**Background**

A car maker needs a latch for the rear left side door of a family car. The latch sits inside the door's rear edge and grips the striker on the body. It is worked by the inside and outside handles, a lock button at the window sill, the central locking and a child lock. 200,000 are needed a year. It is a mid-priced part, so piece cost and assembly time matter, but after safety.

**Goals**

- Catch the door in two positions, ajar and fully shut, with at least 2 mm of striker overtravel.
- Open against a 300 N door seal with at most 22 mm of pull and 50 N at either handle's cable.
- Lock and unlock within a 0.3 s pulse at 12 V, and by the button with the power off: 8 to 15 mm of travel, at most 15 N.
- Child lock: set by hand with the car key, at most 45 degrees of turn. It disables the inside handle only.
- Report "ajar" and "locked" to the door controller.

**Constraints**

- Fully latched, hold 9 kN in the opening direction and 11 kN square to the shut face without parting. Stay shut under a 30 g shock.
- Survive 250 N on a cable when a handle is wrenched.
- Striker: a loop of 8 mm bar.
- Mounting: three M6 countersunk screws through the shut face. From the latched striker's axis they lie 29 mm up and 20 mm toward the cabin; 31 mm up and 13 mm outward; 19 mm down and 21 mm toward the cabin.
- Handles: Bowden cables, clipped into 9.4 mm holes in 1.8 mm brackets.
- Harness: sealed five-way plug, 0.64 mm blades at 2.54 mm pitch.
- Room, with cable ends but without the runs to handles and button, and without the harness plug: 220 mm up the door, 115 mm into it, 85 mm across it.
- Mass with cables: at most 0.8 kg.
- -40 to +80 °C, with window water running down inside the door; 100,000 door cycles.

---

**What 9 kN does to a claw and pawl**

A turning claw grips the striker and a pawl holds the claw. The striker sits 15 mm from the claw's pivot and the pawl bears about 23.6 mm from it, so 9 kN on the striker puts 9,000 × 15 / 23.6 = 5.7 kN on the tooth. The claw's pivot takes about 5.9 kN, the resultant of both forces. These numbers rule out plastic anywhere in the load path.

The pawl's pivot lies almost on the line of the tooth force, less than half a millimetre off, so load barely turns the pawl. A torsion spring holds it in.

**One plate or two**

The cheapest latch stands its pivots in the face plate alone. The claw's middle is 4 mm behind that plate, so the joint would carry 5.9 kN × 4 mm = 23.6 Nm. A riveted end must be soft, and even one of 8 mm would see 470 MPa in bending. I add a back plate 19 mm behind the face plate and rivet both pivots and a spacer through the two. The 6.5 mm tenon in the face plate then sees about 4.4 kN × 1.25 mm / 27 mm³ = 204 MPa.

The face plate is 2.5 mm S355, the back plate 2 mm. Three cones in the face plate take the door's screws and end in collars with 4.4 mm of M6 thread, where flat sheet would give 2.5 mm.

**Claw, pawl and the noise of steel**

The claw is 5 mm 42CrMo4, hardened. The pawl is 5 mm case-hardened 16MnCr5. They overlap by 3.5 mm, of which about 2.1 mm is flat on flat, so the tooth bears 5,700 / (2.1 × 5) = 540 MPa. A second tooth 25 degrees away catches the ajar door.

The claw's hook is 8.6 × 5 mm and spans the plate's slot, so that it holds the loop's cross bar against the 11 kN pull. A 0.8 mm TPU jacket lines the fork and keeps the striker off the steel. A rubber wedge at the slot's end grips the bar and cushions the 2.5 mm of overtravel.

**Turning the pull through a right angle**

The outside cable runs forward into the door, the inside one down. Levers parallel to the face plate would be simplest, but the outside cable would then need another 90 degree bend. At a friction of 0.1 that adds 17 percent to the pull, and the levers would have to stack behind the pawl. Instead the back plate's edge is bent into a shelf, and the levers lie flat on it, square to the face plate. Both wires then leave nearly straight.

Each handle has its own lever, 30 mm long outside and 29 mm inside, turning 38 degrees. Either pushes a common opening lever and leaves the other at rest. The opening lever pushes a link, the link pushes the flag of a bent release lever, and its tab lifts the pawl. The claw is free at 8 degrees of lift; the handles give 13.7.

**Locking by missing, not by blocking**

A lock can block the levers or disconnect them. Blocked at the link, a wrenched handle would put 250 N × 30 / 8.4 = 890 N on the lock lever's 4 mm pin: 71 MPa of shear, more than acetal takes. So the lock lever swings the link aside until it misses the release flag, and the handle moves freely. A 6 mm steel stud stops the levers.

The child lock works the same way. Its knob slides a stud along the inside lever, from 15 to 31 mm out, past the end of the opening lever's finger at 22 mm.

**A worm that the button can turn back**

The motor drives an acetal sector through a brass worm at 15 : 1. A single-start worm of this size would have a lead of about 8 degrees and lock itself at a friction of 0.14; the button would then need a clutch. Three starts give 26 degrees, which locks only at about 0.45. Stall torque at the lock lever is 45 × 15 = 675 Nmm before losses, against about 85 Nmm for the detent spring. A rubber ring on the sector ends the run.

A bent 3.6 mm steel rod joins button and lock lever. It both pushes and pulls, where a wire only pulls.

**Keeping window water off the motor**

The claw's chamber gets wet and drains. Motor, board and levers sit in a housing behind it, under a cover that overlaps its rim. The housing is not watertight, so it has two drains, a sealed header, sealed switches and a board still to be varnished, as the model has it bare. Springs and the sector's pin are stainless.

**Making 200,000 a year**

- Plates and flat levers are pressed. Rubbing levers are case hardened, then plated and baked.
- Claw and pawl are blanked, reamed and hardened, and their locking faces ground. The jacket is moulded round the claw.
- Pivots, studs and pins are cold headed, with plain tenons to rivet.
- Latch body, housing and cover are moulded in PBT-GF30, which asks for even walls of about 2 mm, draft and cored bosses.
- Lock lever, child-lock lever and knob, lock button and cable ends are acetal mouldings. The sector is moulded and its teeth hobbed; the worm is turned.
- Rubber parts are compression moulded, springs coiled, the rod bent on a wire bender.

Motor, switches, connectors, screws, the levers' E-clip, sector pin, conduits, foam sleeves and cast cable nipples are bought.

**Building it up from the face plate**

Pivots and spacer go into the face plate, then claw and pawl, the latch body with its switch and bumper, springs and release lever. The back plate closes the stack and the rivets are headed. The housing, already holding board, motor and sector, slides under the shelf and is screwed on. Lock lever, link and levers are laid in from the cabin side. An E-clip keeps the levers on, because no anvil can reach their stud by then. Rod and cables drop into open notches, and the cover shuts them in.

**Check against the brief**

- Striker, screws, harness plug, handle brackets: met. The fork is 8.2 mm wide and takes no bar thicker than 8 mm. The M6 holes lie 29 and 20, 31 and 13, and 19 and 21 mm from the bar's axis, as asked. The header has five 0.64 mm pins at 2.54 mm pitch. The clips are 9.2 mm across for the 9.4 mm holes and leave 2 mm for the 1.8 mm brackets.
- Two positions, 2 mm overtravel: met, 2.5 mm. A very hard slam still ends on the slot's steel edge.
- 9 kN and 11 kN: to be tested. I estimate that the pawl's nose yields locally at 9 kN but holds, and that the back plate and a pivot begin to yield at 10.2 kN. The hook should take a set at 11 kN and part at about 16 kN.
- 30 g: to be tested. The pawl spring gives about 115 Nmm against an estimated 90.
- Handles: pull met, 18.9 mm inside and 19.5 mm outside against 22 mm. Effort to be tested; estimates are 41 N and 24 N, greased.
- 250 N wrench: to be tested, with the cable seats in the housing. By sums the inside lever sees 320 MPa, the levers' stud about 175 MPa and the stop stud's shank 142 MPa. The stop stud's soft 5 mm foot would see 441 N × 11.25 mm / 12.3 mm³ = about 400 MPa if its collar gave it no support. Soft C10C yields below that, so the collar's share must be worked out before release, and the foot made thicker if it is too small.
- Button: travel met, about 11 mm where 8 to 15 mm are asked. Force to be tested, estimated at 6 to 10 N.
- 0.3 s: missed while a handle is held, met with the handles at rest. The motor makes 1.33 turns, which needs a mean of only 270 rpm; by its stall figures it runs at about 11,000 rpm free (12 V × 4.5 A / 45 mNm = 1,200 rad/s). Unlocking does not finish while a handle is held, so a passenger who is already pulling can stay locked in. Before the design is released, a spring that the model still lacks must go between lock lever and link, so that the sector completes its turn and the link follows once the handle is let go. Still to be worked out are its place, as only 2.4 mm lie between the two; its give, up to the pin's 9.6 mm of travel; and its force, which must swing the link yet stay below 85 / 17.5 = 4.9 N at the pin, or the sector slips back past its detent.
- Child lock: met, 32 of at most 45 degrees, inside handle only.
- Signals: met, one switch at the claw and one at the lock sector.
- Room: met, 196 × 102 × 74 mm in 220 × 115 × 85 mm.
- Mass: met, 0.68 kg of 0.8 kg.
- Temperature, water and 100,000 cycles: to be tested. The sector and its stops work near their strength at 14 V; their fatigue at +80 °C is still to be calculated, and teeth or stops must be thickened if they fall short.
- Cost: not costed, nor is assembly time; the design can't be released without both.

design.py (build123d, millimetres) builds the pieces and their assembly, and ends with product, the parts list, where each made piece names the folder of its shop programs. Its other words: bodies: what moves as one, the first standing still; joins: how the copies of a body hold; joints: a tree, each at 0 in the pose drawn; stops: copies that meet at the end of a range; loops: pins that close a linkage; couples: gears, screws, belts and cables; followers: pushed along until they touch; springs: their two ends; cables: drawn only; order: each copy with the way it comes from, and how far; show: about six seconds of the product at work; stands: false if it is held, hung or bolted down; mounted: what a wall, door or bench holds; along: threaded on before the wire is fixed; hosted: borne by the machine named in part_of; bends: pressed aside as the other moves; part_of: the larger machine; in_place: wound, tied or threaded where it sits; carries: the load of its use; yearly: how many are made in a year; spec: the ratings, loads, sizes and flows of such a product; lead: screwed in along its way. Part 1 of 3:

FILE: design.py
"""Rear side door latch with electric lock actuator, two Bowden cables and a lock rod."""

from math import acos, asin, atan2, cos, degrees, pi, radians, sin, tan

from build123d import *


# The latch's own frame: x along the face plate, y into the door, z up the striker slot.
POSE = Pos(0, 0, 24.9) * Rot(0, 6, 0) * Rot(-30, 0, 0)
WALL, DRAFT, ROOT_R, SHEET, THIN = 2, 0.6, 0.5, 2, 1.5
PILOT, CLEAR, BOSS = 2.4, 3.2, 6.5  # for 2.9 thread-forming screws

# Face plate
PLATE_T, PLATE_R, PLATE_H, TOP_FLANGE, BOTTOM_FLANGE, MOUTH_DEPTH = 2.5, 2.5, 71, (25, 21), 12, 21  # the mouth lets a loop striker's cross bar in behind the claw
PLATE = [(-2, -1), (78, -1), (78, 15.5, 1), (72, 15.5, 4.5), (72, 25.5, 4.5), (79, 25.5, 1.2), (79, 30, 1.2), (82, 30, 1.2), (82, 72), (0.5, 72)]
SLOT = [(35.3, 30.5, 4.6), (44.7, 30.5, 4.6), (46, 61, 3), (52, 66, 2), (52, 75), (31, 75), (31, 66, 2), (34, 61, 3)]
LIP, LIP_RISE = [(31.8, 26.3, 8), (48.2, 26.3, 8), (49.3, 63, 5), (30.7, 63, 5)], 2
MOUNTS, MOUNT_D, CONE_D = [(11, 57), (9, 24), (59, 58)], 6, 12  # M6 x 1, for the door's screws
CONE_DEPTH, COLLAR_END = 3.5, 7.5  # each cone ends in a short collar with 4.4 mm of thread
BEADS, BEAD_W, BEAD_DEPTH = [[(27, 15), (37, 15), (45, 21)], [(55.5, 25.5), (61, 24.5), (66.5, 24.8)]], 6.4, 1.2
GAUGE_HOLES, GAUGE_D = [(23.5, 20.5), (77, 44), (73.5, 31.5)], 3
SEAL_X, SEAL_W, SEAL_T, SEAL_FROM, SEAL_TO, SEAL_BACK = 23.5, 5, 2, 25, 56, 25  # a step in the door's panel squeezes the seal by a fifth

# Rivets and studs: (diameter, where it ends) of each step, and the heads riveted on foot and top
CLAW_AT, PAWL_AT, SPACER_AT = (25, 37), (62, 44), (52, 13)
HEAD_H, COLLAR_Y, BACK_Y, PIVOT_D, SPACER_D = 0.7, 3.9, 21.5, 8, 5
PIVOT = [(6.5, PLATE_T), (11, COLLAR_Y), (PIVOT_D, BACK_Y), (6.5, BACK_Y + SHEET)], 10, 10
SPACER = [(3.5, PLATE_T), (7, COLLAR_Y), (SPACER_D, BACK_Y), (3.5, BACK_Y + SHEET)], 5.5, 5.5
RIVET_HOLES = [(at, rivet[0][0][0]) for at, rivet in [(CLAW_AT, PIVOT), (PAWL_AT, PIVOT), (SPACER_AT, SPACER)]]
PLATE_HOLES = [*RIVET_HOLES, *[(at, GAUGE_D) for at in GAUGE_HOLES], *[(at, MOUNT_D) for at in MOUNTS]]

# Claw, pawl and release lever; locking faces, pivots, slots and the worm are greased for life
SLOT_X, STRIKER_D = 40, 8  # for a loop striker of 8 mm bar
CLAW_T, CLAW_BACK, BORE, SKIN = 5, 9, 8.2, 0.8
JACKET = [(7.5, -6.6, 1), (30, -6.6), (30, 18), (7.5, 18)]  # the part of the claw that is sheathed
RIM_R, NOTCH_R, TOOTH, SAFETY, HEEL, HOOK_L, HOOK_H, CAM_R = 25.5, 21.7, -40, 25, -109, 26.5, 13.5, 12
CLAW_OPEN, OVERTRAVEL, PAWL_TOP, PAWL_FOOT, PAWL_PLAY = 58, 10, 8.5, -25.5, 0.25
PAWL_LIFT, PAWL_STOP = 13.7, 16  # the claw is free from 8 degrees
RELEASE_BACK, RELEASE_T, RELEASE_R, TAB_X, TAB_W, TAB_TIP, FLAG_Z, FLAG_TIP = 20.6, 2.5, 4, 12, 6, 4.5, (13, 21), 32
RELEASE_HUB, RELEASE_BORE = ([(10, RELEASE_T), (11.2, RELEASE_BACK - CLAW_BACK - 0.2)], 11.2, 0), 8.1

# Latch body and back plate
BODY_TOP = 68.2
BODY = [(-21.5, 9, 3), (-1, 2.8), (76, 2.8), (76, 14), (82, 14), (82, BODY_TOP), (2, BODY_TOP), (-2, 65), (-22, 65, 3), (-22, 56.5), (-25, 54.5), (-25, 25), (-21.5, 23)]
BODY_BACK, LABEL_Y, WEB_Y, FRONT_ROOM_X, AJAR_SEAT = 25, 4, 10, 1.5, 2
CHANNEL = [(34, 32), (36.7, 32), (36, 25), (44, 25), (43.3, 32), (46, 32), (46, 60), (52, 65), (52, 70), (31, 70), (31, 65), (34, 60)]
BUMPER_HALF, BUMPER_L = [(3.8, 25.2, 0.5), (3.1, 32.2), (5.7, 32.2, 0.4), (5.7, 41.5, 0.3), (4.8, 41.5, 0.3), (3.8, 37.5, 4), (3.8, 33.3, 3.4)], 10.5  # a wedge that grips the striker; the back plate squeezes it by a tenth
DRAIN = [(0, 16), (22, 16.4), (19, 23, 6), (9, 30), (0, 30)]
BARREL_R, BARREL_BACK, BARREL_CHAMFER, WINDOWS, WINDOW_X = 9.5, 39.6, 27, [(27, 37), (47, 57)], (85, 93.5)
BARREL_FOOT_X, BARREL_GAP = 84.5, (92, 27, 49.5)  # the gap lets the child lock's nose out
CATCH_Y, CATCH_Z, LOOP_X = 31, (32, 37), 96.8
BODY_SCREWS = [(-14, 56), (-14, 15), (68, 10)]
SHELF_Z, SHELF_R, SHELF_X = 55.4, 2, (52, 72.5)  # the back plate's top is bent back as a shelf for the levers
BEND_Z = SHELF_Z - SHEET - SHELF_R
BACK_PLATE = [(SHELF_X[0], 48, 1.5), (41.5, 48, 2), (41.5, 65, 1), (12, 65, 2), (12, 6.5, 2), (62, 6.5, 2), (62, 17, 2), (79, 17, 2), (79, 42, 3), (SHELF_X[1], 48, 3)]
SHELF = [(SHELF_X[1], 52, 6), (56, 62.5, 4), (44.5, 62.5, 4), (44.5, 51, 3), (SHELF_X[0], 46, 3)]

# Actuator housing and cover
FRONT, RIM_Z, FLOORS, STEPS = 25.3, 64, (28, 50, 55), (78, 113)
BAY = [(100, 28), (110, 28, 3), (112, 42, 4), (131, 48, 20), (149, 48.5, 3), (149, 66.5, 3), (112, 76, 40), (76, 79, 40), (-6, 79, 4), (-6, FRONT)]
RECESS_Y, BRACKET_Y, FORK_OPENING = 40, 27.8, (72, 31, 103, 44)
SHELF_OPENING, SEAT_DRAIN, FLOOR_DRAIN = (41.5, 73, 52.2), (139, 47, 145, 53), (72.5, 50, 75.8, 56)
LOOP_WINDOW = (CATCH_Y - 0.1, CATCH_Z[0] - 0.3, RECESS_Y - 2.5, CATCH_Z[1] + 0.3)
RIM = [(75, FRONT), (76, RECESS_Y), (99.3, RECESS_Y), *BAY]
SKIRT = [(-26, 67, 2), (-25, 6, 2), (78, 5), (98.6, 25.8), (98.9, 67)]
ROOF_Z, LOW_ROOF_Z, VISOR_Y = 73.5, 68, 20
COVER = [(12, FRONT), (16, VISOR_Y, 3), (78, VISOR_Y, 1), (79, 27), *BAY[:4], (151, 48.5, 2.5), (156, 66.5, 2.5), (149, 66.5), *BAY[6:]]
LOW_ROOF = [(-12, 15), (2, 15), (2, 31, 4), (18, 56, 20), (35, 75, 6), (35, 90), (-12, 90)]
DISH_AT, DISH_D, DISH_DEPTH, PIMPLE_AT, PIMPLE_D = (26, 47), 14, 2.2, (76, 36), 4
HUMP, HUMP_Z = (27.5, 62, 45, 95), 70.3  # over the outside cable's plug
EARS, EAR_T, EAR_H = [(23, 83), (47, 83), (123, 77.5)], 2.5, 13
SNAPS, SNAP_W, SNAP_BAR, SNAP_BARB, BARB = [((111, 35), -8), ((122, 45.2), -72.5)], 6, (56, 61), 0.5, 0.7  # place, and the way the barb points
LEDGE = [(108.5, 28.5), (112.3, 28, 1), (114, 40.3, 2), (127, 44.5, 8), (137, 48.6), (128, 49), (110, 43)]
SEAT_Z, INSIDE_SEAT, OUTSIDE_SEAT, NECK_D, ARCH = 63, (149, 57.5), (35, 79), 7, 6
LABEL_T, LABELS = 0.2, [(-19.5, 11.5, -3, 63.5), (70, 48, 96, 55)]

# Levers, lock link and child lock. Either handle's lever turns the opening lever, which carries the link; neither moves the other.
LEVER_AT, LINK_Z, OPENING_Z, OUTSIDE_Z, INSIDE_Z, CAP_Z = (62, 42.5), 60.2, 62.3, 63.85, 65.9, 67.55
TURN, ARM_W, PIN_D, PIN_HOLE, STUD_D, STOP_D, STOP_R, END_PLAY = 38, 8.6, 4, 4.2, 5, 6, 18, 0.3
ASIDE = degrees(asin((ARM_W + STOP_D) / 2 / STOP_R))  # between the stop stud and an arm that touches it
OUTSIDE_ARM, LINK_ARM, PEG_ARM, SLOT_ARM = (30, 195), (8.4, 291), (11, 140), (31.5, 33)  # length, direction
STOP_AIM = OUTSIDE_ARM[1] - TURN - ASIDE
INSIDE_ARM = (29, STOP_AIM - ASIDE)
SPRING_HOLE, SPRING_HOLE_D, LINK_SLOT, CAP_D, CAP_T = (11.8, INSIDE_ARM[1]), 1.8, (19.2, 29.3), 17.5, 2.8
STUD_Z, FORK_Z, PLASTIC_T = SHELF_Z - SHEET, 58, 3
CIRCLIP, CIRCLIP_LAND, CIRCLIP_Z = (3.2, 7, 0.6, 2.7), 1, CAP_Z + CAP_T + 0.1  # DIN 6799 3.2: groove, outside, thickness, mouth
GROOVE = (CIRCLIP[0], CIRCLIP_Z - STUD_Z, CIRCLIP_Z + CIRCLIP[2] + 0.05 - STUD_Z)  # in the lever stud: diameter, from, to
LEVER_STUD = [(6, SHEET), (15.5, LINK_Z - 0.05 - STUD_Z), (7, OPENING_Z - STUD_Z), (STUD_D, CAP_Z - STUD_Z), (PIN_D, GROOVE[2] + CIRCLIP_LAND)], 8.5, 0
STOP_STUD = [(5, SHEET), (9, LINK_Z - 0.4 - STUD_Z), (STOP_D, 71.2 - STUD_Z)], 7, 0
LINK_PIN = [(PIN_D, THIN), (STUD_D, THIN + 1.9)], 5.4, 0
CHILD_STUD = [(PIN_D, OUTSIDE_Z + 0.3 - FORK_Z), (7, INSIDE_Z - 0.05 - FORK_Z), (PIN_D, INSIDE_Z + THIN + 0.1 - FORK_Z)], 0, 6.4
KNOB_AT, KNOB_D, KNOB_Z, KNOB_T, SHAFT_D, SHAFT_FOOT, KNOB_SQUARE = (87, 30), 16, 68.5, 1.6, 9, 24.5, (5.6, 7)
FORK, FORK_W, THROW, NOSE_R, NOSE_D, CHILD_NOSE = (31.5, 120), 8.6, 32, 12, 4, 13
NIPPLE_D, NIPPLE_H, NIPPLE_PEG, WIRE_RISE = 6.5, 3, 3, 1.2

# Power lock
LOCK_AT, LOCK_ARM, ROD_ARM, LOCK_Z, AXIS_Z, HUB_D, HUB_SQUARE, SECTOR_PIN_Z, SECTOR_PIN_L = (23, 41.5), (17.5, 6), (23, 191), 54.8, 43.2, 11, 8, 31, 35
BUFFER_ARM, BUFFER_D, BUFFER_H, PEG_D = 12, 12, 7, 7
STOP_TOP, STOP_RIB = AXIS_Z - 2.5, (13.8, 11.7, 4.8, 3.4)  # the rib behind each stop: its middle from the sector's pin, its length and thickness
EYE_WINDOW = [(-0.5, 50, 1), (10, 50, 1), (10, 58.5, 1), (7, 62, 1), (-0.5, 62, 1)]
CRADLE_T, POST_TOP = 2.4, 1.1  # the post of the outer bearing ends just above the shaft
MODULE, TEETH, STARTS, WORM_D, WORM_L, BACKLASH, SECTOR_T, SECTOR_SPAN = 0.8, 45, 3, 5.5, 12, 0.12, 4, 54  # a lead angle of 26 degrees: the lock button turns the motor back with ease
MOTOR_X, MOTOR_L, MOTOR_D, MOTOR_FLATS, MOTOR_BOSS, MOTOR_SHAFT = 39.5, 30.5, 24.2, 18.3, (6.2, 2), (2, 26)  # 280 frame
BOARD = [(35.5, 28.5, 1), (71, 28.5, 1), (71, 51.5, 1), (69.6, 53, 1), (69.6, 73, 1), (60, 73, 1), (60, 51, 1), (35.5, 51, 1)]
BOARD_Z, BOARD_T, BOARD_SCREWS = 32.2, 1.6, [(66, 31.5), (46, 47.5)]
HEADER_AT, HEADER_PITCH, HEADER_PINS, HEADER_PIN, SHROUD = (60, 41), 2.54, 5, 0.64, (19, 10.5, 17)  # for a sealed USCAR 0.64 plug, 1 x 5 at 2.54 pitch
TAB, TAB_PITCH, TAB_BACK = (2.8, 0.5, 7), 10, 2.5  # DIN 46244 tabs 2.8 x 0.5, onto which the motor is pushed
LEAD_HEADER_AT, LEAD_HEADER, LEAD_PLUG_H, LEAD_PITCH, LEAD_D, LEAD_X = (46.5, 38), (6, 8, 9), 2.5, 2, 1.2, 10  # JWPF pitch
SWITCH, SWITCH_OFFSET, SWITCH_PINS, PLUNGER_D, PLUNGER_OUT, PLUNGER_STROKE, PLUNGER_SPARE = (6.5, 13.3, 5.3), 2.3, 8, 2.2, 2.5, 1.5, 0.5

ROD_D, ROD_R, ROD_Z, ROD_SLEEVE_D, ROD_THREAD = 3.6, 4, 62.2, 4.7, (4, 9.5, 0.7)  # thread M4 x 0.7, 9.5 long
ROD_RUN = [(1.5, 95, ROD_Z), (-26, 96, ROD_Z), (-93, 138, 88), (-147, 194, 123), (-176, 213, 133), (-207, 225.5, 137)]  # water drips off at the first bend
ROD_WINDOW = (-2, 8.5)  # the rod slides on this window's sill, free to either side; the door's trim guides its button
ROD_SLEEVES, ROD_END = [(0.2, 0.39), (0.52, 0.91)], (7.5, 15, 3.4, 8)  # from and to along the rod; diameter, length, how far it stands past the rod, and how far it is screwed on
CONDUIT_D, WIRE_D, WIRE_BORE, FOAM_D, FERRULE, SOCKET_L, PLUG_L, CLIP_L = 5, 1.5, 1.9, 15, (8, 0.5, 16), 12, 21, 35
CRIMP_AF, CRIMP_L, CRIMPED_BORE, WIRE_END = 7.6, 7, 4.96, 49  # the sockets are moulded as crimped
SOCKET_R, CRIMP_R = FERRULE[0] / 2 - FERRULE[1], CRIMP_AF / 2 - FERRULE[1]
INSIDE_RUN = [(197, 57, 62), (244, 64, 68), (272, 78, 75), (301, 101, 86), (328, 134, 101), (339, 175, 124), (327, 210, 145), (297, 241, 166), (243, 273, 189), (184, 294, 200), (150, 302, 205)]
OUTSIDE_RUN = [(51, 146, 84), (112, 272, 189)]
INSIDE_END, OUTSIDE_END = ((120, 307, 207), (-1, 0, 0), 61), ((119, 285.6, 201.4), (0.36, 0.74, 0.57), 41)  # ferrule, heading, reach of the wire


def turned(x, y, angle, about=(0, 0)):
    c, s = cos(radians(angle)), sin(radians(angle))
    return about[0] + x * c - y * s, about[1] + x * s + y * c


def polar(r, angle, about=(0, 0)):
    return turned(r, 0, angle, about)


def level(z, at=(0, 0), angle=0):
    return Plane((*at, z), (*polar(1, angle), 0), (0, 0, 1))


def depth(y, at=(0, 0)):
    """Parallel to the face plate, facing the striker."""
    return Plane((at[0], y, at[1]), (1, 0, 0), (0, -1, 0))


def profile(corners):
    """An outline through (x, y) or (x, y, corner radius)."""
    with BuildSketch() as sketch:
        Polygon(*[c[:2] for c in corners], align=None)
        for x, y, radius in [c for c in corners if len(c) > 2]:
            fillet(sketch.vertices().sort_by_distance((x, y, 0))[0], radius)
    return sketch.face()


def rect(x0, y0, x1, y1, *radius):
    return profile([(x0, y0, *radius), (x1, y0, *radius), (x1, y1, *radius), (x0, y1, *radius)])


def disc(d, at=(0, 0)):
    return Face(Wire.make_circle(d / 2, level(0, at)))


def bar(a, b, width):
    with BuildSketch() as sketch:
        SlotCenterPoint(((a[0] + b[0]) / 2, (a[1] + b[1]) / 2), b, width)
    return sketch.face()


def grown(face, amount, kind=Kind.INTERSECTION):
    return Face(face.outer_wire().offset_2d(amount, kind=kind)) if amount else face


def prism(plane, face, height, taper=DRAFT):
    """The face drawn out from the plane, narrowing as it goes."""
    face, way = face if face.normal_at().Z > 0 else -face, (0, 0, abs(height))
    solid = Solid.extrude_taper(face, way, taper) if taper else Solid.extrude(face, way)
    return plane * (solid if height > 0 else solid.mirror(Plane.XY))


def pad(plane, face, height, taper=DRAFT):
    add(prism(plane, face, height, taper))


def pocket(plane, face, height, taper=DRAFT):
    add(prism(plane, face, height, taper), mode=Mode.SUBTRACT)


def trim(plane, face, height, taper=0):
    add(prism(plane, face, height, taper), mode=Mode.INTERSECT)


def spun(corners):
    """A round piece about z, from (radius, z) corners."""
    with BuildPart() as piece:
        revolve(Plane.XZ * profile(corners), Axis.Z)
    return piece.part


def wire_path(corners, radius):
    with BuildLine() as line:
        FilletPolyline(corners, radius=radius) if len(corners) > 2 else Line(*corners)
    return line.wire()


def swept(path, d, bore=0):
    with BuildPart() as piece:
        with BuildSketch(Plane(path @ 0, z_dir=path % 0)):
            Circle(d / 2)
            if bore:
                Circle(bore / 2, mode=Mode.SUBTRACT)
        sweep(path=path)
    return piece.part


# Places that follow from the sizes
HELIX = degrees(asin(STARTS * MODULE / WORM_D))
SECTOR_R, LEAD = TEETH * MODULE / cos(radians(HELIX)) / 2, STARTS * pi * MODULE / cos(radians(HELIX))
WORM_Y, SECTOR_AIM = LOCK_AT[1] + SECTOR_R + WORM_D / 2, 90 - THROW / 2
LINK_AT, PEG_AT, STOP_AT = polar(*LINK_ARM, LEVER_AT), polar(*PEG_ARM, LEVER_AT), polar(STOP_R, STOP_AIM, LEVER_AT)
SHELF_HOLES = [(LEVER_AT, LEVER_STUD[0][0][0]), (STOP_AT, STOP_STUD[0][0][0])]
LOCK_PIN_AT, ROD_AT = (polar(length, aim - THROW / 2, LOCK_AT) for length, aim in (LOCK_ARM, ROD_ARM))
LINK_AIM = degrees(atan2(LOCK_PIN_AT[1] - LINK_AT[1], LOCK_PIN_AT[0] - LINK_AT[0]))
FORK_SIDE = turned(KNOB_AT[0] - LEVER_AT[0], KNOB_AT[1] - LEVER_AT[1], 90 - FORK[1])[0]
STUD_AT = polar(FORK_SIDE / sin(radians(FORK[1] - SLOT_ARM[1])), SLOT_ARM[1], LEVER_AT)
FLAG_END = PAWL_AT[0] - (TAB_X + (LINK_Z - PAWL_AT[1]) * sin(radians(PAWL_LIFT))) / cos(radians(PAWL_LIFT))
SHOULDER_X = FLAG_END + LINK_AT[0] - polar(LINK_ARM[0], LINK_ARM[1] - TURN, LEVER_AT)[0]
GROOVE_TIP = LEAD / STARTS / 2 + BACKLASH - 2.5 * MODULE * tan(radians(20))
ROD = [(*ROD_AT, LOCK_Z - 4), (*ROD_AT, ROD_Z), *ROD_RUN]
ROD_TIP = Plane(ROD[-1], z_dir=Vector(ROD[-1]) - Vector(ROD[-2]))

# Torsion springs: wire, coil radius, degrees wound, working leg, length of the resting leg, preload in degrees, pitch
SPRING_BEND, HOOK_R, LEVER_WIRE, VEE, VEE_ARM, VEE_FLANK, DETENT_R = 1.8, 13.5, 1.2, 35, 17, 5.5, 3.5


def hooked_leg(r, reach, hook):
    length = (reach**2 - r**2) ** 0.5
    return [(r, -length, hook), (r, -length, 0), (r, 0, 0)]


def return_spring(r, turns, hook, prong, post, preload, pitch):
    """It runs from its hook, at (radius, direction), round the lever stud to the stop stud, which is post across there."""
    lean = acos((r + (LEVER_WIRE + post) / 2) / STOP_R)
    wound = turns * 360 + STOP_AIM - hook[1] - degrees(lean + acos(r / hook[0]))
    return LEVER_WIRE, r, round(wound), hooked_leg(r, hook[0], prong), round(STOP_R * sin(lean) + 2), preload, pitch


INSIDE_HOOK = (14, SLOT_ARM[1] - degrees(asin((ARM_W / 2 + 1.05) / 14)))
VEE_X, VEE_Y = polar(VEE_FLANK, 90 - VEE)
VEE_LEG = [(DETENT_R, -VEE_ARM - VEE_Y, 0), (DETENT_R + VEE_X, -VEE_ARM, 0), (DETENT_R, VEE_Y - VEE_ARM, 0), (DETENT_R, 0, 0)]
CLAW_SPRING = (1.2, 5.1, 6 * 360 + 100, hooked_leg(5.1, HOOK_R, 6.8), 13, 75, 1.26)
PAWL_SPRING = (1.1, 6.6, 4 * 360, hooked_leg(6.6, HOOK_R, -8), 12, 85, -1.15)  # its working leg lies next to the web, so the hook is short and stays upright
LEVER_SPRING = return_spring(9, 3, SPRING_HOLE, 6, STOP_STUD[0][1][0], 56, 1.24)
INSIDE_SPRING = return_spring(10.4, 2, INSIDE_HOOK, -4, STOP_D, 46, -1.24)
DETENT_SPRING = (1.1, DETENT_R, 3 * 360 + 180, VEE_LEG, 10, 38, 1.2)
CLAW_SPRING_Y, PAWL_SPRING_Y = 12.9, 12.8


def coil_height(spring):
    return spring[6] * spring[2] / 360


def hook_turn(spring, hook_angle):
    """How far a spring is turned about its axis when its hook lies at that angle."""
    return hook_angle - degrees(atan2(spring[3][0][1], spring[1]))


def resting_post(spring, place, d):
    """Where a post of that diameter bears on the spring's resting leg."""
    return (place * Pos(turned(spring[1] + (spring[0] + d) / 2, spring[4] - 1.5, spring[2]))).position


def detent_place(pivot, aim, z, flip):
    """The vee of the spring holds a nose against either stop, THROW apart about aim."""
    nose = polar(NOSE_R, THROW / 2)
    apex = nose[0] + ((NOSE_D + DETENT_SPRING[0]) / 2 - nose[1] * sin(radians(VEE))) / cos(radians(VEE))
    return level(z, pivot, aim).location * Rot(180 * flip, 0, 0) * Pos(apex + VEE_X + DETENT_R, -VEE_ARM) * Rot(0, 0, 180)

# Where the springs, switches, motor and cable ends lie
CLAW_SPRING_AT = depth(CLAW_SPRING_Y, CLAW_AT).location * Rot(0, 0, hook_turn(CLAW_SPRING, HEEL - degrees(asin(0.6 / HOOK_R))))
PAWL_HOOK = degrees(asin((PAWL_TOP + PAWL_SPRING[0] / 2) / HOOK_R))
PAWL_SPRING_AT = depth(PAWL_SPRING_Y, PAWL_AT).location * Rot(180, 0, hook_turn(PAWL_SPRING, -PAWL_HOOK))

HOOK_SLACK = degrees((SPRING_HOLE_D - LEVER_WIRE) / 2 / SPRING_HOLE[0])
LEVER_SPRING_AT = level(SHELF_Z + LEVER_WIRE / 2 + coil_height(LEVER_SPRING), LEVER_AT, hook_turn(LEVER_SPRING, SPRING_HOLE[1] + HOOK_SLACK)).location
INSIDE_SPRING_AT = level(INSIDE_Z + THIN + 0.8, LEVER_AT, hook_turn(INSIDE_SPRING, INSIDE_HOOK[1])).location
DETENTS_AT = [detent_place(LOCK_AT, 180, AXIS_Z, False), detent_place(KNOB_AT, CHILD_NOSE, FORK_Z + PLASTIC_T / 2, True)]
SWITCHES_AT = [depth(WEB_Y - AJAR_SEAT, (CLAW_AT[0] - CAM_R - PLUNGER_OUT + PLUNGER_STROKE, CLAW_AT[1])).location,
               level(BOARD_Z + BOARD_T, (LOCK_AT[0] + CAM_R + PLUNGER_OUT - PLUNGER_STROKE, LOCK_AT[1]), 180).location]
MOTOR_AT = Plane((MOTOR_X, WORM_Y, AXIS_Z), (0, -1, 0), (-1, 0, 0)).location
SEATS_AT = [Plane((*INSIDE_SEAT, SEAT_Z), (0, 1, 0), (1, 0, 0)), Plane((*OUTSIDE_SEAT, SEAT_Z), (1, 0, 0), (0, 1, 0))]
ENDS_AT = [Plane(end[0], Vector(end[1]).cross(Vector(0, 1, 1)), end[1]) for end in (INSIDE_END, OUTSIDE_END)]
NIPPLES_AT = [(*polar(*INSIDE_ARM, LEVER_AT), INSIDE_Z + THIN), (*polar(*OUTSIDE_ARM, LEVER_AT), OUTSIDE_Z + SHEET)]
WORM_AT = MOTOR_AT * Pos(0, 0, MOTOR_X - polar(SECTOR_R, SECTOR_AIM + 2.5 * 360 / TEETH, LOCK_AT)[0] - 2.5 * LEAD / STARTS)
MOTOR_PADS = [(MOTOR_X + MOTOR_L - TAB_BACK, WORM_Y + side * TAB_PITCH / 2) for side in (-1, 1)]
AJAR_PADS = [(LEAD_HEADER_AT[0], LEAD_HEADER_AT[1] + side * LEAD_PITCH / 2) for side in (-1, 1)]
SWITCH_TAGS = [(-SWITCH[0] / 2, SWITCH_OFFSET + side * SWITCH_PINS / 2) for side in (-1, 1)]
HEADER_PADS = [(HEADER_AT[0] + (k - HEADER_PINS // 2) * HEADER_PITCH, HEADER_AT[1]) for k in range(HEADER_PINS)]
SWITCH_PADS = [tuple((SWITCHES_AT[1] * Pos(at)).position)[:2] for at in SWITCH_TAGS]
BOARD_HOLES = [*[(at, 1.1) for at in HEADER_PADS + SWITCH_PADS + MOTOR_PADS], *[(at, 0.8) for at in AJAR_PADS], *[(at, 2.4) for at in BOARD_SCREWS]]


def plate_form(skin):
    """All that lies behind the face plate's surface, skin below its outer face."""
    beads = []
    for points in BEADS:
        with BuildSketch() as bead:
            SlotArc(Edge.make_three_point_arc(*points), BEAD_W)
        beads.append((bead.face(), -BEAD_DEPTH, 30))
    with BuildPart() as form:
        bend = PLATE_R + PLATE_T - skin
        pad(Plane.YZ.offset(-12), profile([(skin, skin, bend), (40, skin), (40, PLATE_H - skin), (skin, PLATE_H - skin, bend)]), 106, 0)
        slant, neck = skin * tan(radians(22.5)), CONE_D / 2 - CONE_DEPTH + skin
        cup = spun([(0, 0), (CONE_D / 2 + 3, 0), (CONE_D / 2 + 3, 1 + skin), (CONE_D / 2 + slant, 1 + skin, 0.5 + PLATE_T - skin), (neck, 1 + CONE_DEPTH + slant, 0.5 if skin else 1.8),
                    (neck, 1 + COLLAR_END - PLATE_T + skin, 0.2 + skin), (0, 1 + COLLAR_END - PLATE_T + skin)])
        add([depth(-1, at) * Rot(180, 0, 0) * cup for at in MOUNTS], mode=Mode.SUBTRACT)
        for face, rise, slope in [*beads, (profile(LIP), LIP_RISE, 50)]:
            root, crest = (0.5 + skin, 0.5 + PLATE_T - skin)[:: 1 if rise > 0 else -1]
            boss = prism(depth(skin), grown(face, skin * tan(radians(slope / 2)) * (-1 if rise > 0 else 1)), rise, 90 - slope)
            boss = boss.fillet(crest, boss.edges().group_by(Axis.Y)[0 if rise > 0 else -1])
            add(boss, mode=Mode.ADD if rise > 0 else Mode.SUBTRACT)
            fillet([e for e in form.edges(Select.LAST) if abs(e.center().Y - skin) < 1e-4], root)
    return form.part


def make_face_plate():
    with BuildPart() as plate:
        add(plate_form(0))
        add(plate_form(PLATE_T), mode=Mode.SUBTRACT)
        trim(depth(-5), profile(PLATE), -50)
        trim(level(-1), profile([(-3, -5), (83, -5), (83, TOP_FLANGE[1]), (SEAL_TO + 2, TOP_FLANGE[0]), (-3, TOP_FLANGE[0])]), 80)
        pocket(level(-1), rect(-5, BOTTOM_FLANGE, 85, 40), 10, 0)
        pocket(depth(-5), profile(SLOT), -5 - MOUTH_DEPTH, 0)
        for at, d in PLATE_HOLES:
            pocket(depth(-5), disc(d, at), -15, 0)
    return plate.part


def make_back_plate():
    root, out = BACK_Y + SHEET + SHELF_R, SHELF_R + SHEET
    with BuildPart() as plate:
        pad(depth(BACK_Y + SHEET), profile([*BACK_PLATE, *[(x, BEND_Z) for x in SHELF_X[::-1]]]), SHEET, 0)
        with BuildSketch(Plane.YZ.offset(SHELF_X[0])), Locations((root, BEND_Z)):
            Circle(out)
            Circle(SHELF_R, mode=Mode.SUBTRACT)
            Rectangle(out, out, align=(Align.MAX, Align.MIN), mode=Mode.INTERSECT)
        extrude(amount=SHELF_X[1] - SHELF_X[0])
        pad(level(SHELF_Z), profile([*[(x, root) for x in SHELF_X], *SHELF]), -SHEET, 0)
        for at, d in RIVET_HOLES:
            pocket(depth(BACK_Y), disc(d, at), -SHEET, 0)
        for at, d in SHELF_HOLES:
            pocket(level(SHELF_Z), disc(d, at), -SHEET, 0)
    return plate.part


def stepped(steps, start=0):
    """The (radius, z) corners of a stud's steps."""
    return [(d / 2, z) for (d, end), begin in zip(steps, [start, *[z for _, z in steps]]) for z in (begin, end)]


def make_stud(stud):
    steps, foot, top = stud
    end = steps[-1][1]
    low = [(0, -HEAD_H), (foot / 2, -HEAD_H, 0.5), (foot / 2, 0)] if foot else [(0, 0)]
    high = [(top / 2, end), (top / 2, end + HEAD_H, 0.5), (0, end + HEAD_H)] if top else [(0, end)]
    return spun([*low, *stepped(steps), *high])


def groove_ring(d, start, end):
    return spun([(d / 2, start), (d, start), (d, end), (d / 2, end)])


def make_lever_stud():
    with BuildPart() as stud:
        add(make_stud(LEVER_STUD))
        add(groove_ring(*GROOVE), mode=Mode.SUBTRACT)
    return stud.part


def make_pivot_rivet():
    return make_stud(PIVOT)


def make_spacer_rivet():
    return make_stud(SPACER)


def claw_outline(stock=0):
    """stock: degrees left on the two locking faces."""
    jaw, seat, main, second = STRIKER_D / 2 + 0.1 + SKIN, SLOT_X - CLAW_AT[0], TOOTH + stock, TOOTH - SAFETY + stock
    return profile([(seat - jaw, -jaw, jaw - 0.1), (seat - jaw, jaw, jaw - 0.1), (HOOK_L, jaw, 1.2), (HOOK_L, HOOK_H, 6),  # fork, and a hook that spans the slot
                    (8, HOOK_H, 20), (-2, CAM_R, 4), (-CAM_R, 1.2, 2), (-CAM_R, -8, 7), (*polar(12.4, HEEL), 0.8),  # cam for the ajar switch
                    (*polar(RIM_R, HEEL), 1.2), (*polar(RIM_R / cos(radians(20)), (HEEL + TOOTH - SAFETY) / 2), 22), (*polar(RIM_R, second), 0.8),
                    (*polar(NOTCH_R, second), 0.6), (*polar(NOTCH_R, TOOTH - SAFETY + 10), 2),  # safety notch
                    (*polar(RIM_R, TOOTH - 7), 2), (*polar(RIM_R, main), 0.8), (*polar(NOTCH_R, main), 0.6), (*polar(NOTCH_R - 0.4, TOOTH + 18), 2),  # main notch
                    (25, -jaw - 2.6, 1), (25, -jaw, 1)])  # the arm that the striker meets


def make_claw():
    with BuildPart() as claw:
        with BuildSketch():
            add(claw_outline())
            Circle(BORE / 2, mode=Mode.SUBTRACT)
        extrude(amount=CLAW_T)
    return claw.part


def make_claw_jacket():
    """It lines the fork and wraps the hook, so that the striker meets no steel; hub and teeth stay bare."""
    with BuildPart() as jacket:
        with BuildSketch(level(-SKIN)):
            add(grown(claw_outline(), SKIN, Kind.ARC))
            add(profile(JACKET), mode=Mode.INTERSECT)
        extrude(amount=CLAW_T + 2 * SKIN)
        add(make_claw(), mode=Mode.SUBTRACT)
    return jacket.part


def pawl_outline(stock=0):
    claw, finger, face = (CLAW_AT[0] - PAWL_AT[0], CLAW_AT[1] - PAWL_AT[1]), TAB_W / 2 + 0.02, TOOTH + PAWL_PLAY - stock
    heel = polar((claw[1] - PAWL_FOOT) / sin(radians(-face)), face, claw)
    return profile([(*heel, 1.5), (12, PAWL_FOOT, 6), (14, -9, 2), (TAB_X - 1.5, -6.5, 2),  # its tail balances it against side shocks
                    (TAB_X - 1.5, finger, 0.8), (15, finger, 1), (15, PAWL_TOP, 2), (-8.5, PAWL_TOP, 8.4), (*polar(29, -5, claw), 10),
                    (*polar(28, TOOTH + 12, claw), 2), (*polar(NOTCH_R + 0.4, TOOTH + 7.5, claw), 1.5), (*polar(NOTCH_R + 0.3, face, claw), 0.6)])


def make_pawl():
    with BuildPart() as pawl:
        with BuildSketch():
            add(pawl_outline())
            Circle(BORE / 2, mode=Mode.SUBTRACT)
        extrude(amount=CLAW_T)
    return pawl.part


def release_outline(tab, flag):
    """The release lever, its tab reaching to x = tab and its flag to x = -flag."""
    with BuildSketch() as sketch:
        add(profile([(tab, -TAB_W / 2), (tab, TAB_W / 2), (7.8, TAB_W / 2, 1), (2, FLAG_Z[1], 3), (-flag, FLAG_Z[1]), (-flag, FLAG_Z[0]),
                     (-6.8, FLAG_Z[0], 1.2), (-7.9, 3, 8), (-7.9, -8.2, 6), (6.8, -8.2, 4), (7.8, -TAB_W / 2, 1)]))
        Circle(RELEASE_HUB[0][0][0] / 2, mode=Mode.SUBTRACT)
    return sketch.face()


def make_release_lever():
    tab, flag, out, wide = RELEASE_BACK - TAB_TIP, RELEASE_BACK - FLAG_TIP, TAB_X + RELEASE_T, RELEASE_R + RELEASE_T
    with BuildPart() as lever:
        pad(level(-15), release_outline(out + 1, out + 1), 40, 0)
        trim(Plane.XZ.offset(-25), profile([(out, tab), (TAB_X, tab), (TAB_X, RELEASE_T, RELEASE_R), (-out, RELEASE_T, wide), (-out, flag), (-TAB_X, flag), (-TAB_X, 0, RELEASE_R), (out, 0, wide)]), 50)
    return lever.part


def make_release_hub():
    """A long sleeve, riveted in the release lever, keeps that square on the pawl's rivet."""
    with BuildPart() as hub:
        add(make_stud(RELEASE_HUB))
        Hole(RELEASE_BORE / 2)
    return hub.part


def make_spring(spring):
    wire, r, wound, leg, rest, *_ = spring
    low, shares = -coil_height(spring), [k / (wound // 30) for k in range(wound // 30 + 1)]
    coil = Edge.make_spline([Vector(*polar(r, wound * k), low * k) for k in shares], [Vector(0, 1), Vector(polar(1, wound + 90))],
                            parameters=[r * radians(wound) * k for k in shares], scale=False)
    return swept(Wire([*wire_path(leg, SPRING_BEND).edges(), coil, Edge.make_line(coil @ 1, (*turned(r, rest, wound), low))]), wire)


def barrel_outline(inset):
    """The child lock's barrel from above; its flank narrows behind the catch."""
    (x, y), r = KNOB_AT, BARREL_R - inset
    return profile([(78 - inset, y - r), (x + r, y - r, r), (x + r, CATCH_Y), (x + r - 0.2, BARREL_BACK + inset), (78 - inset, BARREL_BACK + inset)])


def barrel(inset):
    """Its bulk, with a sloping foot; it is open at the top, at the back and toward the latch."""
    left, top = 80 - inset / 2, BODY_TOP + 2 * inset
    front = profile([(left, 14 + inset), (84 - inset / 2, 14 + inset), (100, BARREL_CHAMFER + 3.5 + inset * 1.4), (100, top), (left, top)])
    return prism(level(0), barrel_outline(inset), 75, 0) & prism(depth(BARREL_BACK), front, 20)


def barrel_bore():
    return prism(level(WINDOWS[1][0] + 0.5), disc(SHAFT_D + 0.1, KNOB_AT), -23.5)


def drain():
    return prism(Plane.YZ.offset(70), profile(DRAIN), 12.5, 0)

def make_latch_body():
    rear, room, channel = WEB_Y + WALL, grown(profile(BODY), -WALL), profile(CHANNEL)
    ajar = SWITCHES_AT[0].position
    with BuildPart() as body:
        # Shell: a front room for claw and pawl, a web, and a rear room for the springs
        pad(depth(BODY_BACK), profile(BODY), BODY_BACK - PLATE_T)
        trim(Plane.YZ.offset(-30), profile([(PLATE_T, PLATE_T, PLATE_R), (40, PLATE_T), (40, PLATE_H - PLATE_T), (PLATE_T, PLATE_H - PLATE_T, PLATE_R)]), 120)
        pocket(depth(LABEL_Y), rect(-30, 0, -1, 70), 3, 0)
        pocket(depth(PLATE_T), profile([(FRONT_ROOM_X, 5.2), (73.7, 5.2), (73.7, 16.2), (79.8, 16.2), (79.8, 65.8), (4, 65.8), (FRONT_ROOM_X, 62.5)]), PLATE_T - WEB_Y)
        pocket(depth(BODY_BACK), room, BODY_BACK - rear)
        add(prism(depth(BODY_BACK), room, BODY_BACK - LABEL_Y - WALL) & prism(depth(rear), rect(-30, 0, -1, 70), 6), mode=Mode.SUBTRACT)
        # Barrel for the child lock, with two bearing shelves, two windows and a catch
        add(barrel(0))
        add(barrel(WALL), mode=Mode.SUBTRACT)
        pocket(depth(BARREL_BACK), rect(70, 5, BARREL_FOOT_X, 20), BARREL_BACK - BODY_BACK)
        for low, high in WINDOWS:
            add(prism(level(0), barrel_outline(0.5), 70, 0) & prism(depth(20), profile([(81, low - 2.5), (93 + (low > 30) * 4, low - 2.5), (97, low - 0.3), (81, low - 0.3)]), -17))
            pocket(depth(19), rect(WINDOW_X[0], low, WINDOW_X[1], high, 0.8), -11)
        add(barrel_bore(), mode=Mode.SUBTRACT)
        pocket(depth(BARREL_BACK), rect(BARREL_GAP[0], BARREL_GAP[2], 100, 72), BARREL_BACK - BARREL_GAP[1])
        pad(level(CATCH_Z[0]), profile([(96, CATCH_Y), (LOOP_X + BARB, CATCH_Y), (LOOP_X + BARB, CATCH_Y + 0.6), (96, CATCH_Y + 3.5)]), CATCH_Z[1] - CATCH_Z[0], 0)
        # Striker channel, with the bumper's pocket at its end
        add(prism(depth(rear), grown(channel, WALL), rear - BACK_Y) & prism(depth(0), rect(0, 0, 80, 67), -30, 0))
        pocket(depth(RELEASE_BACK - RELEASE_T - 0.4), rect(42, 45, 58, 66.1), -4, 0)
        pocket(depth(BODY_BACK), channel, BODY_BACK - rear)
        pocket(depth(0), profile([(34.2, 29.7, 5), (45.8, 29.7, 5), *[(x - 0.2 * (1 if x > SLOT_X else -1), z) for x, z in CHANNEL[6:]]]), -rear)
        # Seats of the rivets, springs and back plate; the stops of claw and pawl
        for at, d in [(CLAW_AT, 13), (polar(RIM_R - 2, TOOTH - 8, CLAW_AT), 7), ((PAWL_AT[0], PAWL_AT[1] - 18), 7)]:
            pad(depth(WEB_Y), disc(d, at), WEB_Y - CLAW_BACK - 0.2, 0)
        for at, d in [(CLAW_AT, PIVOT_D + 0.2), (PAWL_AT, RELEASE_HUB[1] + 0.4), (SPACER_AT, SPACER_D + 0.2)]:
            pocket(depth(rear), disc(d, at), rear - CLAW_BACK, 0)
        for spring, place in [(CLAW_SPRING, CLAW_SPRING_AT), (PAWL_SPRING, PAWL_SPRING_AT)]:
            post = resting_post(spring, place, 3.9)
            pad(depth(rear), disc(4, (post.X, post.Z)), rear - BACK_Y)
        for at in [(16, 11), (38, 11)]:
            pad(depth(rear), disc(4, at), rear - BACK_Y)
        for stop in [bar(*[turned(x, HOOK_H + SKIN + 1.5, CLAW_OPEN, CLAW_AT) for x in (12, 20)], 3), bar(*[turned(x, -1.7, HEEL - OVERTRAVEL, CLAW_AT) for x in (23.5, 28)], 3.4), disc(4, turned(-9.5, PAWL_FOOT - 2, PAWL_STOP, PAWL_AT))]:
            pad(depth(WEB_Y), stop, 4.5)
        for at in BODY_SCREWS:
            root = rear if at[0] > 0 else LABEL_Y + WALL
            pad(depth(root), disc(BOSS + 0.3, at), root - BODY_BACK)
            pocket(depth(BODY_BACK), disc(PILOT, at), BODY_BACK - root)
        # Pocket of the ajar switch: the face plate keeps the switch on its ledge
        x, z0, z1 = ajar.X - SWITCH[0], ajar.Z + SWITCH_OFFSET - SWITCH[1] / 2, ajar.Z + SWITCH_OFFSET + SWITCH[1] / 2
        pad(depth(WEB_Y), rect(x - 1.6, z0 - 1.6, ajar.X - 0.5, z1 + 1.6), AJAR_SEAT + 3, 0)
        pad(depth(WEB_Y), rect(x, z1 - 2, ajar.X + 1.3, z1 + 1.6), AJAR_SEAT + 3, 0)
        pocket(depth(ajar.Y), rect(x - 0.1, z0 - 0.1, ajar.X + 0.1, z1 + 0.1), 3, 0)
        pocket(depth(WEB_Y), rect(x + 0.8, z0 + 0.8, ajar.X + 0.1, z1 - 0.8), AJAR_SEAT, 0)
        # Openings in the web: switch terminals, the tips of the door's screws, the springs' hooks, the release lever's tab (its ends stop the lever)
        with BuildSketch(depth(WEB_Y)):
            add([disc(2.4, (x + SWITCH[0] / 2, (z0 + z1) / 2 + side * SWITCH_PINS / 2)) for side in (-1, 1)] + [disc(MOUNT_D + 2, at) for at in MOUNTS])
            SlotArc(Edge.make_circle(HOOK_R, level(0, CLAW_AT), HEEL - OVERTRAVEL - 3, HEEL + CLAW_OPEN - 2), 2.4)
            SlotArc(Edge.make_circle(HOOK_R, level(0, PAWL_AT), PAWL_HOOK - 3, PAWL_HOOK + PAWL_STOP), 2.4)
            add(profile([turned(r, side * TAB_W / 2, angle, PAWL_AT) for r, side, angle in [(10.5, -1, 0), (15.6, -1, 0), (15.6, 1, PAWL_STOP), (10.5, 1, PAWL_STOP)]]))
        extrude(amount=-WALL, mode=Mode.SUBTRACT)
        add(drain(), mode=Mode.SUBTRACT)
    return body.part


def make_bumper():
    with BuildPart() as bumper:
        extrude(profile([(SLOT_X + side * x, *rest) for side in (1, -1) for x, *rest in BUMPER_HALF[::side]]), amount=BUMPER_L)
    return bumper.part


def make_buffer():
    """A rubber ring, stretched over the sector's peg: it ends the motor's run either way."""
    return spun([(PEG_D / 2 - 0.2, 0), (BUFFER_D / 2, 0, 0.5), (BUFFER_D / 2, -BUFFER_H, 0.5), (PEG_D / 2 - 0.2, -BUFFER_H)])


def make_slot_seal():
    r, back = PLATE_R + PLATE_T, SEAL_BACK
    with BuildPart() as seal:
        pad(Plane.YZ.offset(SEAL_X), profile([(0, SEAL_FROM), (0, PLATE_H, r), (back, PLATE_H), (back, PLATE_H + SEAL_T), (-SEAL_T, PLATE_H + SEAL_T, r + SEAL_T), (-SEAL_T, SEAL_FROM)]), SEAL_W, 0)
        pad(level(PLATE_H), rect(SEAL_X, MOUTH_DEPTH, SEAL_TO, back), SEAL_T, 0)
        pad(depth(0), bar((SEAL_X + SEAL_W / 2, CLAW_AT[1] - 2), (SEAL_X + SEAL_W / 2, CLAW_AT[1] + 2), 8), SEAL_T + 0.3, 10)  # it swells over the claw's rivet
        pad(depth(0), bar(*[(SEAL_X + SEAL_W / 2, PLATE_H - r - z) for z in (4, 7)], 6.6), SEAL_T + 0.2, 10)  # and below the plate's bend
        pocket(depth(0), disc(PIVOT[1] + 0.2, CLAW_AT), HEAD_H, 0)
    return seal.part


def make_label(corners):
    with BuildPart() as label:
        extrude(rect(*corners, 1.5), amount=LABEL_T)
    return label.part


def tub(inset, top=RIM_Z):
    """The housing's bulk, inset from its outer faces; its floor rises in two steps toward the inside cable's seat."""
    with BuildPart() as bulk:
        pad(level(top), grown(profile(RIM), -inset), FLOORS[0] + inset - top)
        if inset:
            fillet(bulk.edges().group_by(Axis.Z)[0], ROOT_R)
        for x, floor in zip(STEPS, FLOORS[1:]):
            pocket(level(20), rect(x - inset, 20, 170, 90), floor + inset - 20)
    return bulk.part


def skirt_face(z):
    """The y of the skirt's rear face."""
    return FRONT + 3 - (RIM_Z - z) * tan(radians(DRAFT))


def seat_notch(plane):
    pocket(plane.offset(-4), disc(NECK_D + 0.1), 6, 0)


def snap_slot(at, aim):
    return prism(level(RIM_Z + 2, at, aim), rect(-3, -SNAP_W / 2 - 0.4, 0.35, SNAP_W / 2 + 0.4), -17)


def floor_drains():
    return [prism(level(z), rect(*corners), WALL + 1, 0) for z, corners in [(FLOORS[0], FLOOR_DRAIN), (FLOORS[2], SEAT_DRAIN)]]


def eye_window():
    """The lock lever's eye runs on into it while the buffer gives"""
    return prism(depth(FRONT), profile(EYE_WINDOW), -WALL - 0.2)


def shroud_outline():
    return rect(-SHROUD[0] / 2, -SHROUD[1] / 2, SHROUD[0] / 2, SHROUD[1] / 2, 3)


def make_housing():
    floor, mid, rear = FLOORS[0] + WALL, FLOORS[1] + WALL, MOTOR_X + MOTOR_L
    with BuildPart() as housing:
        add(tub(0))
        # Skirt behind the latch body, its rims round the body's corners, and the loop over the barrel's catch
        skirt = profile([(-30, FRONT), *RIM[:2], (99.1, RECESS_Y), (99.1, RECESS_Y + 3), (73.2, RECESS_Y + 3), (72.2, FRONT + 3), (-30, FRONT + 3)])
        add(prism(level(RIM_Z), skirt, 4 - RIM_Z) & prism(depth(20), profile(SKIRT), -30, 0))
        add(prism(level(RIM_Z), rect(-30, FRONT, -6.3, FRONT + 3), 3, 0) & prism(depth(20), profile(SKIRT), -30, 0))
        pad(depth(FRONT + 1), profile([(-25.8, 56.3), (-23.8, 56.3), (-23.8, 65.1, 0.5), (-6.5, 65.1), (-6.5, 66.9), (-25.8, 66.9, 2.2)]), 15)
        pad(depth(FRONT + 1), rect(-24.8, 7, -22.8, 16), 17)
        for rib in [rect(-24, 58.5, -22.1, 60.5), rect(-23, 12.5, -21.6, 14.5)]:  # they keep the loop on its catch
            pad(depth(FRONT + 1), rib, 4, 0)
        pad(depth(RECESS_Y + 1), profile([(85.6, 13), (98.4, 25.9), (97, 27.2), (84.3, 14.3)]), 16)
        pad(depth(RECESS_Y + 1), rect(LOOP_X - 0.1, CATCH_Z[0] - 2.6, LOOP_X + 1.8, CATCH_Z[1] + 2.6), 12.6)
        pocket(Plane.YZ.offset(LOOP_X - 1), rect(*LOOP_WINDOW), 4, 0)
        for at in BODY_SCREWS:
            pad(depth(BODY_BACK), disc(BOSS, at), -1.5, 0)
            pocket(depth(BODY_BACK), disc(CLEAR, at), -4, 0)
        for at in EARS:
            pad(level(RIM_Z), bar(at, (at[0] - (at[0] > 100), at[1] - 3), BOSS), -EAR_H)
        for x, y in EARS[:2]:  # ribs that take the outside cable's thrust down to the floor
            add(prism(level(RIM_Z - EAR_H), rect(x - 1.2, y - 5, x + 1.2, y + 3), -22) & prism(Plane.YZ, profile([(y - 5, RIM_Z), (y + 3, RIM_Z), (y + 3, RIM_Z - EAR_H), (y - 5, FLOORS[0] + 1)]), 80, 0))
        # A ledge for the cover's snap legs
        pad(level(SNAP_BAR[1]), profile(LEDGE), SNAP_BAR[0] - SNAP_BAR[1])
        # Tongue for the cover, and the room
        pad(level(RIM_Z), grown(profile(RIM), -1.15), 1.2, 0)
        pocket(level(RIM_Z), grown(profile(RIM), -WALL), 1.2, 0)
        add(tub(WALL), mode=Mode.SUBTRACT)
        pad(depth(28.5), profile([(100.3, 50.2), (109, 50.2), (109, 67), (103.5, 67), (103.5, 65.2), (107, 65.2), (107, mid), (100.3, mid)]), 3, 0)
        pocket(level(RIM_Z), rect(100, BRACKET_Y, 112, 31), 5, 0)
        # Openings for the child lock (the left end stops its fork), the back plate's shelf, the rod, the cables, the leads and the header; two drains
        pocket(level(RIM_Z + 2), rect(*FORK_OPENING), FORK_Z + PLASTIC_T + 0.2 - RIM_Z - 2, 0)
        pocket(level(FORK_Z - 0.2), profile([turned(9, FORK_W / 2, FORK[1], KNOB_AT), (103, 25), (103, 44), turned(18, FORK_W / 2, FORK[1], KNOB_AT)]), 9, 0)
        pocket(level(RIM_Z + 2), rect(99, BRACKET_Y, 107, 38), mid - RIM_Z - 2)
        pocket(level(RIM_Z + 2), rect(SHELF_OPENING[0], 24, SHELF_OPENING[1], FRONT + 3.2), SHELF_OPENING[2] - RIM_Z - 2)
        pocket(level(RIM_Z + 2), rect(ROD_WINDOW[0], 75, ROD_WINDOW[1], 80), ROD_Z - ROD_D / 2 - RIM_Z - 2)
        for seat in SEATS_AT:
            seat_notch(seat)
            pocket(level(RIM_Z + 3, (seat.origin.X, seat.origin.Y), 90 * seat.z_dir.Y), rect(-4, -NECK_D / 2 - 0.1, 2, NECK_D / 2 + 0.1), SEAT_Z - RIM_Z - 3)
        add([snap_slot(*snap) for snap in SNAPS], mode=Mode.SUBTRACT)
        pocket(level(RIM_Z + 2), rect(LEAD_X - 0.7, 24, LEAD_X + 0.7, 29), -2 - 2 * LEAD_D - 0.3, 0)
        for face in [grown(shroud_outline(), 0.2), rect(-1.8, 0, 1.8, SHROUD[1] / 2 + 1.7)]:
            pocket(level(FLOORS[0], HEADER_AT), face, WALL, 0)
        add([*floor_drains(), eye_window()], mode=Mode.SUBTRACT)
        # Boss of the sector's pin; posts of the detent springs; stops of the sector's buffer and of the fork
        pad(level(floor), disc(8.4, LOCK_AT), AXIS_Z - SECTOR_T / 2 - floor)
        pocket(level(SECTOR_PIN_Z), disc(PIN_D + 0.1, LOCK_AT), 12, 0)
        for place, root, d, aim in zip(DETENTS_AT, (floor, mid), (3, 4), (180, -42)):
            at, post = (place.position.X, place.position.Y), resting_post(DETENT_SPRING, place, d - 0.1)
            foot = min(place.position.Z, (place * Pos(0, 0, -coil_height(DETENT_SPRING))).position.Z) - 0.7
            pad(level(root), disc(8, at), foot - root)
            pad(level(foot), disc(5.2, at), 5.8)
            pocket(level(root - WALL), disc(2.6, at), foot + 4 - root + WALL)
            pad(level(root), disc(d, (post.X, post.Y)), foot + 5.8 - root)
            pad(level(root, (post.X, post.Y), aim), rect(0, 0.2 - d / 2, d, d / 2 - 0.2), foot + 5 - root)  # a rib ties the post to the wall
        x, y, length, thick = STOP_RIB
        for side in (-1, 1):
            aim = 90 + side * THROW / 2
            pad(level(floor, turned(BUFFER_ARM, side * (BUFFER_D / 2 + 1.4), aim, LOCK_AT), aim), rect(-1.8, -1.5, 4.5, 1.5), STOP_TOP - floor)
            pad(level(floor, LOCK_AT), rect(side * x - length / 2, y - thick / 2, side * x + length / 2, y + thick / 2), STOP_TOP - floor)
        pad(level(floor, LOCK_AT), rect(-20, y - thick / 2, 26, y + thick / 2), 3)  # a rib under the buffer carries both stops
        pad(level(mid), disc(4.1, turned(14, -FORK_W / 2 - 2, FORK[1] - THROW, KNOB_AT)), FORK_Z + PLASTIC_T - mid)
        # A rib backs the shelf's edge when a handle is wrenched
        pad(level(floor), rect(SHELF_X[1], 46, STEPS[0] - 1, 48.8), SHELF_Z - floor)
        pad(level(mid), rect(STEPS[0] - 2, 46.4, STEPS[0] + 4, 48.4), SHELF_Z - mid)
        # Motor cradle, the shaft's outer bearing and the board's pillars
        for x, width, d, top in [(MOTOR_X - 2.5, 14, MOTOR_BOSS[0], 2.5), (rear + 0.1, 14, MOTOR_BOSS[0], 2.5), (MOTOR_X - MOTOR_SHAFT[1], 5.6, MOTOR_SHAFT[0], POST_TOP)]:
            pad(level(floor), rect(x, WORM_Y - width / 2, x + CRADLE_T, WORM_Y + width / 2), AXIS_Z + top - floor)
            pocket(Plane.YZ.offset(x - 0.1), bar((WORM_Y, AXIS_Z), (WORM_Y, AXIS_Z + 8), d + 0.1), 2.6, 0)
        for x in (MOTOR_X + 4, MOTOR_X + 17):
            pad(level(floor), rect(x, WORM_Y - 7, x + 1.5, WORM_Y + 7), AXIS_Z - MOTOR_FLATS / 2 - floor, 0)
        for at in BOARD_SCREWS:
            pad(level(floor), disc(5.2, at), BOARD_Z - floor)
            pad(level(FLOORS[0]), disc(5.2, at), -2.8)
            pocket(level(BOARD_Z), disc(1.75, at), -5.7, 0)
        for at in EARS:
            pocket(level(RIM_Z), disc(PILOT, at), -11.5)
    return housing.part

def hood(inset):
    """The cover's bulk, inset from its outer faces."""
    with BuildPart() as bulk:
        pad(level(RIM_Z), grown(profile(COVER), -inset), ROOF_Z - inset - RIM_Z)
        fillet(bulk.edges().group_by(Axis.Z)[-1], 0.4 if inset else 0.9)
        hump = prism(level(RIM_Z), grown(rect(*HUMP), -inset), HUMP_Z - inset - RIM_Z)
        add(prism(level(ROOF_Z + 1), grown(profile(LOW_ROOF), inset), LOW_ROOF_Z - inset - ROOF_Z - 1) - hump, mode=Mode.SUBTRACT)
        pocket(level(ROOF_Z), disc(DISH_D + 2 * inset, DISH_AT), -DISH_DEPTH - inset, 10)
    return bulk.part
